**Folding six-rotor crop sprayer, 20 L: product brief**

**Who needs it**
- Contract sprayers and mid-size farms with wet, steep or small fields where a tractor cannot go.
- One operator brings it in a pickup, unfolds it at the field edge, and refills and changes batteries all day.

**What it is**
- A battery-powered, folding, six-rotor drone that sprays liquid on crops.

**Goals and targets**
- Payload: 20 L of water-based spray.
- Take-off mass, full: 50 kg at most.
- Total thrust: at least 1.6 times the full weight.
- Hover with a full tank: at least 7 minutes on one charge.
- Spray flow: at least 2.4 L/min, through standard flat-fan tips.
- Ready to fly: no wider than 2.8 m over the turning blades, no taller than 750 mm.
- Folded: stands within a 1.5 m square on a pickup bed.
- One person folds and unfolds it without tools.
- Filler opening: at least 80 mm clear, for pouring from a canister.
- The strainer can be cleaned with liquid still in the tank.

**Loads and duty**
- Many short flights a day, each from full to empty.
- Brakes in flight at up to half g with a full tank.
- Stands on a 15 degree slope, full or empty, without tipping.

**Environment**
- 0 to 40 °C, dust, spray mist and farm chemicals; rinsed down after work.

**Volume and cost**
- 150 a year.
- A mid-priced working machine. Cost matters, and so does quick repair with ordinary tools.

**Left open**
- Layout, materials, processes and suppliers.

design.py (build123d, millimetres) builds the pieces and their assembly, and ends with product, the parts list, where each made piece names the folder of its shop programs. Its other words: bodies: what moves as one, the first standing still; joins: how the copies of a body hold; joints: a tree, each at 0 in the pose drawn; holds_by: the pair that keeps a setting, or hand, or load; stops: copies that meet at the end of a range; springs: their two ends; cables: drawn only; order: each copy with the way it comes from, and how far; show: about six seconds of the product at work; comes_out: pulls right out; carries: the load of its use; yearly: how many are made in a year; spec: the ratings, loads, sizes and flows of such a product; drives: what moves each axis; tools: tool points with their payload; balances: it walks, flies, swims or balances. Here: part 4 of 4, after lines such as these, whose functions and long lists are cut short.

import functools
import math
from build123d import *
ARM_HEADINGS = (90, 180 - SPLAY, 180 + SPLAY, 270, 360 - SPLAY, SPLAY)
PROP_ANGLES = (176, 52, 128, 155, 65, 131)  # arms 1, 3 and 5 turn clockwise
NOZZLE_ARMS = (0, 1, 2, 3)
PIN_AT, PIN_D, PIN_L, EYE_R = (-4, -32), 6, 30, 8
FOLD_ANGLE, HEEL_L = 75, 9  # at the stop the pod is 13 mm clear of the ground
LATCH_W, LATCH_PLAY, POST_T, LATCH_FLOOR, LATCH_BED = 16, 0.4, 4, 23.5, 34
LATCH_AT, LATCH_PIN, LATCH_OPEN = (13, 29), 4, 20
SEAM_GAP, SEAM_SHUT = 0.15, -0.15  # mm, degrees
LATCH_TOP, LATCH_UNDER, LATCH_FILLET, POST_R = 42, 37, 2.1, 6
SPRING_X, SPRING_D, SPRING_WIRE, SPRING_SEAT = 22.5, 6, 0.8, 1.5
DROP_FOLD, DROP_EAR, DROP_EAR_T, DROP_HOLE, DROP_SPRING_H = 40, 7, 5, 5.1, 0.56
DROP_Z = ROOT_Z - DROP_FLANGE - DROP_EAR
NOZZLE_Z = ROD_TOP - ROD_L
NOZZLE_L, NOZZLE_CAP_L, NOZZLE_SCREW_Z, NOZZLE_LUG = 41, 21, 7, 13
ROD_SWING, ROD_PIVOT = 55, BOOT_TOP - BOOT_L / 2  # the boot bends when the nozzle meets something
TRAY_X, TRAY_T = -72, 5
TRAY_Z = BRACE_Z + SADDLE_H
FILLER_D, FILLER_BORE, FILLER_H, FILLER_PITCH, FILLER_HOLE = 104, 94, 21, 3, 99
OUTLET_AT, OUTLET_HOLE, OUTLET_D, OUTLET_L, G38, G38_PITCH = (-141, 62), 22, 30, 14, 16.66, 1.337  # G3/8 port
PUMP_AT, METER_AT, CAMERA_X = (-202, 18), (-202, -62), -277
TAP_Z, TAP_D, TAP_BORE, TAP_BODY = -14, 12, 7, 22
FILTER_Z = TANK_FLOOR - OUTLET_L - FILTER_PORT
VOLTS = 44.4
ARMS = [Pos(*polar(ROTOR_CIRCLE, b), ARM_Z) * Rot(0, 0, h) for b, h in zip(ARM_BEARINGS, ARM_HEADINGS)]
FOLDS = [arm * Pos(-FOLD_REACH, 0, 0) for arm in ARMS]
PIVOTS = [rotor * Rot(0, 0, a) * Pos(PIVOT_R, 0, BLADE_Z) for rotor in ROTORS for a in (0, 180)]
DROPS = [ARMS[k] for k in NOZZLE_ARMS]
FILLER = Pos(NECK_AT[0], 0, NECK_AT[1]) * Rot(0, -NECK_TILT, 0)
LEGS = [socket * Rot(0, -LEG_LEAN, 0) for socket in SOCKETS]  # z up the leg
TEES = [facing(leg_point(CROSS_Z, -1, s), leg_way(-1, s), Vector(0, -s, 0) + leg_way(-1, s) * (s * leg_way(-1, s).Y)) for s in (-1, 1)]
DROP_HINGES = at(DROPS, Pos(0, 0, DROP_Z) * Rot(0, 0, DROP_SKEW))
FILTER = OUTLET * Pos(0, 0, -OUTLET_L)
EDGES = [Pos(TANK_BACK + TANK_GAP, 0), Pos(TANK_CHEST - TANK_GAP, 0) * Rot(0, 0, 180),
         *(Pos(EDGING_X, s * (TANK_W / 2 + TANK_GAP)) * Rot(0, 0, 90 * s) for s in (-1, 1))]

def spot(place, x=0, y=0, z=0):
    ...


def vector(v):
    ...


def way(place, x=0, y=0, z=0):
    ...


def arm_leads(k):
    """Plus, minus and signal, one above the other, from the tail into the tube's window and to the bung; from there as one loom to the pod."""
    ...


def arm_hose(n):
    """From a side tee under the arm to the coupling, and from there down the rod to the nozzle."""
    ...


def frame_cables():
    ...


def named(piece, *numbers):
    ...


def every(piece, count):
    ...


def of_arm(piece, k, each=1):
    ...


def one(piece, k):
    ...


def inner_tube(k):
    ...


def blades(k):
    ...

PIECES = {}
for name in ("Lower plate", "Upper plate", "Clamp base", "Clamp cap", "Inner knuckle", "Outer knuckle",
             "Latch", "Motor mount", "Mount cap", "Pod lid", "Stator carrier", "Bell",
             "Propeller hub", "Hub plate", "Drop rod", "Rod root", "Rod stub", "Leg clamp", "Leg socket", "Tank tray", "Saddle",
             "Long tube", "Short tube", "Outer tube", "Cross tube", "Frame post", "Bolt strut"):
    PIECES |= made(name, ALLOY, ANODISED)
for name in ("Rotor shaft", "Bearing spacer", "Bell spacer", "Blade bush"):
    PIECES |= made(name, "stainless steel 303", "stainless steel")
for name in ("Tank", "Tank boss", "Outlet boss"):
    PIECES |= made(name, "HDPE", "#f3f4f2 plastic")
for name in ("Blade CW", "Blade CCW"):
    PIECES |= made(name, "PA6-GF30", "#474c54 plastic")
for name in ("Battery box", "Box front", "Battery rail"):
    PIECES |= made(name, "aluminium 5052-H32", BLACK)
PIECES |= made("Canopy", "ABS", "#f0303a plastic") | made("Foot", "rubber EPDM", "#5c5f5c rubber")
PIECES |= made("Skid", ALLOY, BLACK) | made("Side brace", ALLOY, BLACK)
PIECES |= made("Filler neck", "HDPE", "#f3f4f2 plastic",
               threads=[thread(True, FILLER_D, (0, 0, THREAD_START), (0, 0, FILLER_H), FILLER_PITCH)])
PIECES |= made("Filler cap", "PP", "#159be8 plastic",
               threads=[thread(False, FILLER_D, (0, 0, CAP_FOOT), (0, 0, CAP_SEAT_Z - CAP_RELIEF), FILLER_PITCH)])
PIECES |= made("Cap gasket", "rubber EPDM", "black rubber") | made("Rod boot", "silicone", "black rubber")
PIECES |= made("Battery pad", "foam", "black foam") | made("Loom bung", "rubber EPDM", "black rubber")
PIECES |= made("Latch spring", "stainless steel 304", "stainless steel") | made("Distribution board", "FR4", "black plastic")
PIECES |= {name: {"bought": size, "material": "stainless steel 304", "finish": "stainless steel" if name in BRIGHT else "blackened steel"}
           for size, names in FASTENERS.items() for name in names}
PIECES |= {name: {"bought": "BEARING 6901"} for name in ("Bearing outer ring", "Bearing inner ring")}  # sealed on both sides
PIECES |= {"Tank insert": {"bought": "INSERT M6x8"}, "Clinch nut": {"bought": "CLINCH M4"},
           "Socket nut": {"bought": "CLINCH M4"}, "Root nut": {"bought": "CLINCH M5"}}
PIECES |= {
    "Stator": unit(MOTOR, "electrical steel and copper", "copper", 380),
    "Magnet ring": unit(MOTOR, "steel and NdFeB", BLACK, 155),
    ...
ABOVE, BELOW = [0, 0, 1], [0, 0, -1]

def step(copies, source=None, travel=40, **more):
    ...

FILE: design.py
def arm_parts(k):
    """One arm's bodies, joins, joints and order of assembly."""
    n, fold, pod = k + 1, FOLDS[k], ARMS[k]
    my = lambda piece: one(piece, k)
    out, back, left, right = way(pod, x=1), way(pod, x=-1), way(pod, y=1), way(pod, y=-1)
    outers, inners, bushes = of_arm("Bearing outer ring", k, 2), of_arm("Bearing inner ring", k, 2), of_arm("Fold bush", k, 2)
    windows, (root_strut, strut) = of_arm("Window grommet", k, 2), of_arm("Bolt strut", k, 2)
    (root_bolt, bolt), (root_nut, nut) = of_arm("Knuckle bolt", k, 2), of_arm("Knuckle nut", k, 2)
    linings, discs, eyes = of_arm("Friction washer", k, 2), of_arm("Disc spring", k, 4), of_arm("Blade bush", k, 2)
    bands = of_arm("Boot band", k, 2)
    drop = [*map(my, ("Hose coupling", "Hose tie", "Rod root", "Drop washer", "Drop screw", "Drop spring", "Drop nut")),
            *of_arm("Boot screw", k, 2)] if k in NOZZLE_ARMS else []
    across = (ARM_HEADINGS[k] - PROP_ANGLES[k]) % 180 - 90  # the turn that sets the hub across the arm
    inward = (ARM_HEADINGS[k] - PROP_ANGLES[k] - across) % 360 - 180
    stowed = {f"latch {n}": LATCH_OPEN, f"rotor {n}": across if k % 2 else -across, f"blade {n}a": inward,
              f"blade {n}b": -inward, **({f"drop {n}": DROP_FOLD} if drop else {})}
    bodies = {
        f"arm {n}": [*map(my, ("Outer tube", "Outer knuckle", "Latch pin", "Latch spring", "Motor mount", "Mount cap", "Pod pin",
                               "Lead grommet", "Phase grommet", "Phase plug", "Pod lid", "Speed controller", "Stator carrier", "Stator",
                               "Wave washer")), strut, bolt, nut, *bushes, *linings, *outers, *drop,
                     *(c for piece in ("Mount screw", "Lid screw", "Motor screw") for c in of_arm(piece, k, 4))],
        f"latch {n}": [my("Latch")],
        f"rotor {n}": [*map(my, ("Bell", "Magnet ring", "Rotor shaft", "Bearing spacer", "Bell spacer",
                                 "Shaft washer", "Shaft screw", "Propeller hub", "Hub plate", "Plate screw")), *inners,
                       *of_arm("Hub screw", k, 4), *discs,
                       *(c for piece in ("Pivot screw", "Blade washer", "Spring shim") for c in of_arm(piece, k, 2))],
        **{f"blade {n}{letter}": [copy, eye] for letter, copy, eye in zip("ab", blades(k), eyes)}}
    joins = [[inner_tube(k), my("Inner knuckle"), "glue"], [my("Outer tube"), my("Outer knuckle"), "glue"],
             [root_strut, inner_tube(k), "glue"], [strut, my("Outer tube"), "glue"],
             [my("Outer tube"), my("Motor mount"), "clamp"], [my("Outer tube"), my("Mount cap"), "clamp"],
             [my("Latch pin"), my("Outer knuckle"), "press"], [my("Stator"), my("Stator carrier"), "glue"],
             [my("Magnet ring"), my("Bell"), "glue"], [my("Rotor shaft"), my("Bell"), "press"],
             [my("Speed controller"), my("Pod lid"), "glue"], [my("Phase plug"), my("Phase grommet"), "press"],
             [my("Loom bung"), my("Inner knuckle"), "press"], [outers[0], my("Stator carrier"), "press"],
             [my("Shaft screw"), my("Rotor shaft"), "glue"], [my("Plate screw"), my("Propeller hub"), "glue"],  # threadlocker
             *([my(piece), my("Motor mount"), "press"] for piece in ("Lead grommet", "Phase grommet", "Pod pin")),
             *([c, my("Outer knuckle"), "press"] for c in bushes), *([c, my("Outer knuckle"), "glue"] for c in linings),
             *([copy, eye, "overmould"] for copy, eye in zip(blades(k), eyes))]
    joints = [{"name": f"fold {n}", "type": "hinge", "on": "frame", "moves": f"arm {n}",
               "at": vector(spot(fold, PIN_AT[0], 0, PIN_AT[1])), "axis": left, "range": [SEAM_SHUT, FOLD_ANGLE],
               "after": stowed, "holds_by": [my("Latch"), my("Inner knuckle")]},
              {"name": f"latch {n}", "type": "hinge", "on": f"arm {n}", "moves": f"latch {n}",
               "at": vector(spot(fold, LATCH_AT[0], 0, LATCH_AT[1])), "axis": left, "range": [0, LATCH_OPEN]},
              {"name": f"rotor {n}", "type": "hinge", "on": f"arm {n}", "moves": f"rotor {n}",
               "at": vector(pod.position), "axis": ABOVE if k % 2 else BELOW}]
    joints += [{"name": f"blade {n}{letter}", "type": "hinge", "on": f"rotor {n}", "moves": f"blade {n}{letter}",
                "at": vector(PIVOTS[2 * k + j].position), "axis": ABOVE, "range": [-90, 90],
                "holds_by": [one("Spring shim", 2 * k + j), blades(k)[j]]} for j, letter in enumerate("ab")]
    if drop:
        nut_side, head_side = way(DROP_HINGES[k], y=1), way(DROP_HINGES[k], y=-1)
        bodies[f"drop {n}"] = [my("Rod stub"), bands[0]]
        bodies[f"rod {n}"] = [*map(my, ("Rod boot", "Drop rod", "Nozzle body", "Nozzle screw", "Nozzle cap")), bands[1]]
        joins += [[my("Drop rod"), my("Rod boot"), "press"], [my("Rod stub"), my("Rod boot"), "press"],
                  *([band, my("Rod boot"), "crimp"] for band in bands), [my("Drop washer"), my("Rod root"), "glue"],
                  [my("Hose tie"), my("Outer knuckle"), "tie"]]
        # The hinge holds 0.8 N m against the rod's own 0.1
        joints += [{"name": f"drop {n}", "type": "hinge", "on": f"arm {n}", "moves": f"drop {n}",
                    "at": vector(spot(pod, z=DROP_Z)), "axis": nut_side, "range": [0, DROP_FOLD],
                    "holds_by": [my("Drop spring"), my("Rod stub")]}]
        # The boot bends any way and springs back
        joints += [{"name": f"rod {n}", "type": "hinge", "on": f"drop {n}", "moves": f"rod {n}",
                    "at": vector(spot(pod, z=ROD_PIVOT)), "axis": left, "range": [-ROD_SWING, ROD_SWING],
                    "flexes": my("Rod boot")}]
    stops = [*({"joint": f"fold {n}", "at": a, "between": [my("Outer knuckle"), my("Inner knuckle")]} for a in (SEAM_SHUT, FOLD_ANGLE)),
             *({"joint": f"latch {n}", "at": a, "between": [my("Latch"), my("Outer knuckle")]} for a in (0, LATCH_OPEN)),
             *({"joint": f"drop {n}", "at": a, "between": [my("Rod stub"), my("Rod root")]} for a in (0, DROP_FOLD) if drop),
             *({"joint": f"blade {n}{letter}", "at": a, "between": [copy, my("Propeller hub")]}
               for letter, copy in zip("ab", blades(k)) for a in (-90, 90))]
    springs = [{"copy": my("Latch spring"), "from": [f"arm {n}", vector(spot(fold, SPRING_X, 0, LATCH_FLOOR - SPRING_SEAT))],
                "to": [f"latch {n}", vector(spot(fold, SPRING_X, 0, LATCH_UNDER + SPRING_SEAT))]}]
    order = [
        {"group": f"bell {n}", "steps": [step(my("Bell")), step(my("Rotor shaft"), ABOVE, 50),
                                         step(my("Magnet ring"), BELOW), step(my("Bell spacer"), BELOW)]},
        {"group": f"motor {n}", "steps": [step(my("Stator carrier")), step([outers[0], inners[0]], BELOW),
                                          step(my("Bearing spacer"), ABOVE), step(my("Wave washer"), ABOVE),
                                          step([outers[1], inners[1]], ABOVE),
                                          step(my("Stator"), ABOVE), step(f"@bell {n}", ABOVE), step(my("Shaft washer"), BELOW),
                                          step(my("Shaft screw"), BELOW)]},
        {"group": f"lid {n}", "steps": [step(my("Pod lid")), step(my("Speed controller"), ABOVE)]},
        {"group": f"root {n}", "steps": [step(inner_tube(k)), step(root_strut, ABOVE, 50),
                                         step(my("Inner knuckle"), out, 70), step(root_bolt, ABOVE, 60), step(root_nut, BELOW),
                                         step(windows[0], right, 15), step(windows[1], left, 15), step(my("Loom bung"), out, 20)]},
        {"group": f"whole arm {n}", "steps": [
            step(my("Motor mount")), step(my("Pod pin"), ABOVE), step(my("Phase grommet"), ABOVE, 15), step(my("Phase plug"), ABOVE),
            step(f"@motor {n}", ABOVE), step(of_arm("Motor screw", k, 4), BELOW), step(f"@lid {n}", BELOW),
            step(of_arm("Lid screw", k, 4), BELOW), step(my("Lead grommet"), path=[[15 * c for c in back], [0, 0, 40]]),
            step(my("Outer tube"), ABOVE), step(my("Mount cap"), ABOVE), step(of_arm("Mount screw", k, 4), ABOVE),
            step(strut, ABOVE, 50), step(my("Outer knuckle"), back, 70),
            step(bushes[0], right), step(bushes[1], left), step(linings[0], right), step(linings[1], left),
            step(bolt, ABOVE, 60), step(nut, BELOW), step(f"@root {n}", back),
            step(my("Fold spring"), left), step(my("Fold pin"), left, 50), step(my("Fold washer"), right), step(my("Fold nut"), right),
            step(my("Latch spring"), ABOVE), step(my("Latch"), ABOVE), step(my("Latch pin"), left)]},
        *({"group": f"blade {n}{letter}", "steps": [step(eye), step(copy, ABOVE)]} for letter, copy, eye in zip("ab", blades(k), eyes)),
        {"group": f"propeller {n}", "steps": [
            step(my("Propeller hub")), step(of_arm("Blade washer", k, 2), ABOVE), *(step(f"@blade {n}{letter}", ABOVE) for letter in "ab"),
            step(of_arm("Spring shim", k, 2), ABOVE), step(discs[::2], ABOVE), step(discs[1::2], ABOVE), step(my("Hub plate"), ABOVE),
            step(my("Plate screw"), ABOVE), step(of_arm("Pivot screw", k, 2), ABOVE)]}]
    if drop:
        order += [{"group": f"nozzle {n}", "steps": [step(my("Nozzle body")), step(my("Nozzle cap"), BELOW)]},
                  {"group": f"rod hinge {n}", "steps": [step(my("Rod root")), step(my("Drop washer"), nut_side),
                                                        step(my("Rod stub"), nut_side), step(my("Drop screw"), head_side),
                                                        step(my("Drop spring"), nut_side), step(my("Drop nut"), nut_side)]}]
    last = [step(f"@rod hinge {n}", BELOW), step(of_arm("Boot screw", k, 2), BELOW), step(my("Rod boot"), BELOW),
            step(bands[0], BELOW, 50), step(bands[1], BELOW), step(my("Drop rod"), BELOW), step(f"@nozzle {n}", BELOW),
            step(my("Nozzle screw"), left), step(my("Hose coupling"), BELOW), step(my("Hose tie"), in_place="tied")] if drop else []
    return dict(bodies=bodies, joins=joins, joints=joints, stops=stops, springs=springs, order=order, last=last, stowed=stowed)


ARM_PARTS = [arm_parts(k) for k in range(6)]
gathered = lambda key: [item for parts in ARM_PARTS for item in parts[key]]
FILLER_UP = way(FILLER, z=1)
MODULES = ("Flight controller-1", "Power module-1", "Receiver-1")
FRAME_SCREWS = every("Frame screw", 16)
edged = lambda plate: [step(strip, way(edge, x=-1), 15) for strip, edge in zip(of_arm("Edging", plate, 4), EDGES)]

ORDER = [
    *gathered("order"),
    *({"group": f"skid {j + 1}", "steps": [step(one("Skid", j)), step(one("Side brace", j), BELOW, 60),
                                           step(of_arm("Foot", j, 2), in_place="opened")]} for j in (0, 1)),
    *({"group": f"rail {j + 1}", "steps": [step(one("Battery rail", j)), step(one("Rail pad", j), BELOW)]} for j in (0, 1)),
    {"group": "box", "steps": [step("Battery box-1"), step(named("Clinch nut", 1, 2, 5, 6), (0, 1, 0), 15),
                               step(named("Clinch nut", 3, 4, 7, 8), (0, -1, 0), 15),
                               step(named("Clinch nut", 9, 10, 11, 12), BELOW, 15), step("Box front-1", (-1, 0, 0)),
                               step(named("Box screw", 1, 2), (0, -1, 0)), step(named("Box screw", 3, 4), (0, 1, 0)),
                               step(every("Battery pad", 4), (1, 0, 0), 130)]},
    {"group": "board", "steps": [step("Distribution board-1"), step(every("Arm plug", 6) + every("Small plug", 2), ABOVE)]},
    {"group": "deck", "steps": [step("Lower plate-1"), step(every("Socket nut", 12), ABOVE), step(every("Root nut", 6), BELOW),
                                step(every("Clamp base", 12), ABOVE),
                                step(every("Base screw", 24), BELOW), step(every("Grommet", 2), ABOVE, 15),
                                step(every("Frame post", 8), ABOVE), step(FRAME_SCREWS[:8], BELOW), *edged(0),
                                step(every("Board screw", 4), BELOW), step(every("Board post", 4), ABOVE), step("@board", ABOVE),
                                step(every("Board nut", 4), ABOVE), step("Lead tie-1", in_place="tied"),
                                step(["Main tee-1", *every("Side tee", 2)], BELOW), step(every("Tee screw", 3), ABOVE),
                                step(every("Antenna", 2), BELOW), step(every("Antenna nut", 2), ABOVE),
                                step(list(MODULES), ABOVE), step(every("Box spacer", 4), BELOW),
                                step("@rail 1", BELOW), step("@rail 2", BELOW), step("@box", BELOW), step(every("Hanger screw", 4), ABOVE)]},
    {"group": "roof", "steps": [step("Upper plate-1"), *edged(1), step(every("Canopy post", 4), ABOVE),
                                step(every("Post screw", 4), BELOW), step(every("Satellite module", 2), ABOVE)]},
    {"group": "hood", "steps": [step("Canopy-1"), step("Tank seal-1", BELOW, 130)]},
    {"group": "filter", "steps": [step(["Suction filter-1", "Filter tap-1"])]},
    {"group": "tank", "steps": [step("Tank-1"), step("Filler neck-1", FILLER_UP),
                                step([*every("Tank boss", 4), "Outlet boss-1"], BELOW), step(every("Tank insert", 4), BELOW),
                                step("@filter", BELOW)]},
    {"group": "cap", "steps": [step("Filler cap-1"), step("Cap gasket-1", way(FILLER, z=-1)), step("Vent-1", FILLER_UP)]},
    {"group": "pump", "steps": [step(["Pump-1", "Pump rotor-1"])]},
    {"group": "meter", "steps": [step("Flow meter-1"), step("Meter elbow-1", BELOW)]},
    step("Cross tube-1"), step("Leg clamp-1", (0, -1, 0)), step("Leg clamp-2", (0, 1, 0)),

    *(s for j in (0, 1) for s in (step(f"@skid {j + 1}", way(TEES[j], z=-1), 220), step(one("Pinch screw", j), way(TEES[j], y=1)))),
    *(s for j, leg in enumerate(LEGS)
      for s in (step(one("Leg socket", j), way(leg, z=1)), step(one("Leg bolt", j), way(leg, y=1)),
                step(one("Leg nut", j), way(leg, y=-1), 15))),
    step(named("Saddle", 1, 3, 6, 8), ABOVE), step(named("Saddle", 2, 4, 5, 7), BELOW), step("Tank tray-1", path=[[75, 0, 0], [0, 0, 260]]),
    step(named("Saddle screw", 1, 2, 3, 4), ABOVE), step(named("Saddle screw", 5, 6, 7, 8), BELOW),
    step(named("Saddle nut", 1, 2, 3, 4), BELOW), step(named("Saddle nut", 5, 6, 7, 8), ABOVE),
    step("@pump", BELOW, 90), step("@meter", (0, -1, 0), 50), step(every("Pump screw", 6), ABOVE),
    step("Camera-1", ABOVE), step(every("Camera screw", 2), BELOW),
    step("@deck", ABOVE, 230), step(named("Socket screw", 1, 2, 4, 6, 7, 9, 10, 11), BELOW, 220),
    *(step(named("Socket screw", *pair), path=[[0, 0, -30], [0, side * 100, 0]]) for side, pair in ((-1, (3, 5)), (1, (8, 12)))),
    *(step(f"@whole arm {k + 1}", ABOVE, 60) for k in range(6)),
    step(every("Clamp cap", 12), ABOVE), step("@roof", ABOVE), step(FRAME_SCREWS[8:], ABOVE), step(every("Clamp screw", 24), ABOVE, 50),
    step(every("Root bolt", 6), ABOVE, 70),
    step("@hood", ABOVE, 140), step(every("Canopy washer", 4), ABOVE), step(every("Canopy screw", 4), ABOVE),
    step("@tank", ABOVE, 410), step(every("Tank screw", 4), BELOW), step("@cap", FILLER_UP),
    *gathered("last"),
    *(step(f"@propeller {k + 1}", ABOVE) for k in range(6)), step(every("Hub screw", 24), ABOVE),
    step("Battery-1", (1, 0, 0), 200), step(every("Battery strap", 2), (1, 0, 0)),
    step(named("Box screw", 5, 6), (0, -1, 0), 15), step(named("Box screw", 7, 8), (0, 1, 0), 15),
    step("Battery plug-1", (1, 0, 0)),
]

each_arm = lambda joint, value: {f"{joint} {n}": value for n in range(1, 7)}
STOWED = {joint: value for parts in ARM_PARTS for joint, value in parts["stowed"].items()}

product = {
    "name": "Folding six-rotor crop sprayer, 20 L",
    "yearly": 150,
    "pieces": PIECES,
    "bodies": {"frame": ["Lower plate-1"], **{name: copies for parts in ARM_PARTS for name, copies in parts["bodies"].items()},
               "cap": ["Filler cap-1", "Cap gasket-1", "Vent-1"], "pump rotor": ["Pump rotor-1"], "tap": ["Filter tap-1"]},
    "joins": [*gathered("joins"),
              *([one("Side brace", j), one("Skid", j), "weld"] for j in (0, 1)),  # TIG
              *([foot, one("Skid", j), "glue"] for j in (0, 1) for foot in of_arm("Foot", j, 2)),  # contact adhesive
              *([one("Leg clamp", j), one("Skid", j), "clamp"] for j in (0, 1)),
              *([clamp, "Cross tube-1", "glue"] for clamp in every("Leg clamp", 2)),
              *([fitting, "Tank-1", "weld"] for fitting in ("Filler neck-1", "Outlet boss-1", *every("Tank boss", 4))),  # spin welds
              *([one("Tank insert", j), one("Tank boss", j), "press"] for j in range(4)),  # knurled and melted in
              *([nut, "Battery box-1", "press"] for nut in every("Clinch nut", 12)),  # the sheet flows into the nut's groove
              *([nut, "Lower plate-1", "press"] for nut in every("Socket nut", 12) + every("Root nut", 6)),
              *([one("Rail pad", j), one("Battery rail", j), "glue"] for j in (0, 1)), ["Tank seal-1", "Canopy-1", "glue"],
              *([pad, "Battery box-1", "glue"] for pad in named("Battery pad", 1, 3, 4)), ["Battery pad-2", "Box front-1", "glue"],
              # The modules sit on double-sided foam tape, which peels off for service
              *([module, "Lower plate-1", "glue"] for module in MODULES),
              *([module, "Upper plate-1", "glue"] for module in every("Satellite module", 2)),
              *([strip, plate, "glue"] for j, plate in enumerate(("Lower plate-1", "Upper plate-1")) for strip in of_arm("Edging", j, 4)),
              *([plug, "Distribution board-1", "solder"] for plug in every("Arm plug", 6) + every("Small plug", 2)),
              ["Battery plug-1", "Battery-1", "press"]],  # its sprung contacts hold it, and a hand pulls it out
    "joints": [*gathered("joints"),
               {"name": "cap", "type": "screw", "on": "frame", "moves": "cap", "at": vector(FILLER.position),
                "axis": FILLER_UP, "pitch": FILLER_PITCH, "range": [0, 1980], "comes_out": True},
               {"name": "pump", "type": "hinge", "on": "frame", "moves": "pump rotor", "at": [*PUMP_AT, TRAY_Z], "axis": ABOVE},
               {"name": "tap", "type": "hinge", "on": "frame", "moves": "tap", "at": vector(spot(FILTER, z=TAP_Z)), "axis": [1, 0, 0],
                "holds_by": ["Filter tap-1", "Suction filter-1"]}],
    "stops": gathered("stops"),
    "springs": gathered("springs"),
    "drives": [*({"joint": f"rotor {k + 1}", "by": [one("Stator", k), one("Magnet ring", k)], "rated": 3.4, "peak": 5.7, "speed": 24000}
                 for k in range(6)),
               {"joint": "pump", "by": ["Pump-1", "Pump rotor-1"], "rated": 0.15, "peak": 0.3, "speed": 18000}],
    "tools": [{"on": "Tank-1", "at": [TRAY_X, 0, 450], "payload_kg": 20}],
    "balances": True,
    "carries": [{"on": ["Tank-1"], "newtons": 200}],
    "cables": [*(lead for k in range(6) for lead in arm_leads(k)), *(hose for n in range(4) for hose in arm_hose(n)), *frame_cables()],
    "order": ORDER,
    "show": [{"move": STOWED, "seconds": 0.8}, {"move": each_arm("fold", FOLD_ANGLE), "seconds": 1.1},
             {"move": each_arm("fold", 0), "seconds": 1.1},
             {"move": dict.fromkeys(STOWED, 0), "seconds": 0.8},
             {"move": {**each_arm("rotor", 2160), "pump": 1440}, "seconds": 2.7, "steady": True}],
    "spec": {"grams": 25000, "volts": VOLTS, "watts": 6000,
             "loads": [*({"on": one("Motor mount", k), "newtons": 150, "way": ABOVE, "at": vector(ARMS[k].position)} for k in (0, 1, 5)),  # peak thrust
                       *({"in": vessel, "bar": 0.2} for vessel in ("Tank-1", "Filler cap-1"))],  # vented; this is the leak test
             "flows": [{"of": "water", "bar": 0.2, "in": [TRAY_X, 0, 450], "out": [OUTLET_AT[0], OUTLET_AT[1] - 12, FILTER_Z],
                        "open": {"tap": 0}, "shut": {"tap": 90}, "bore": 5},
                       {"of": "water", "bar": 4, "in": vector(spot(DROPS[0], z=NOZZLE_Z - 2)),
                        "out": vector(spot(DROPS[0], z=NOZZLE_Z - NOZZLE_L - NOZZLE_CAP_L + 3)), "bore": 1}]},
}
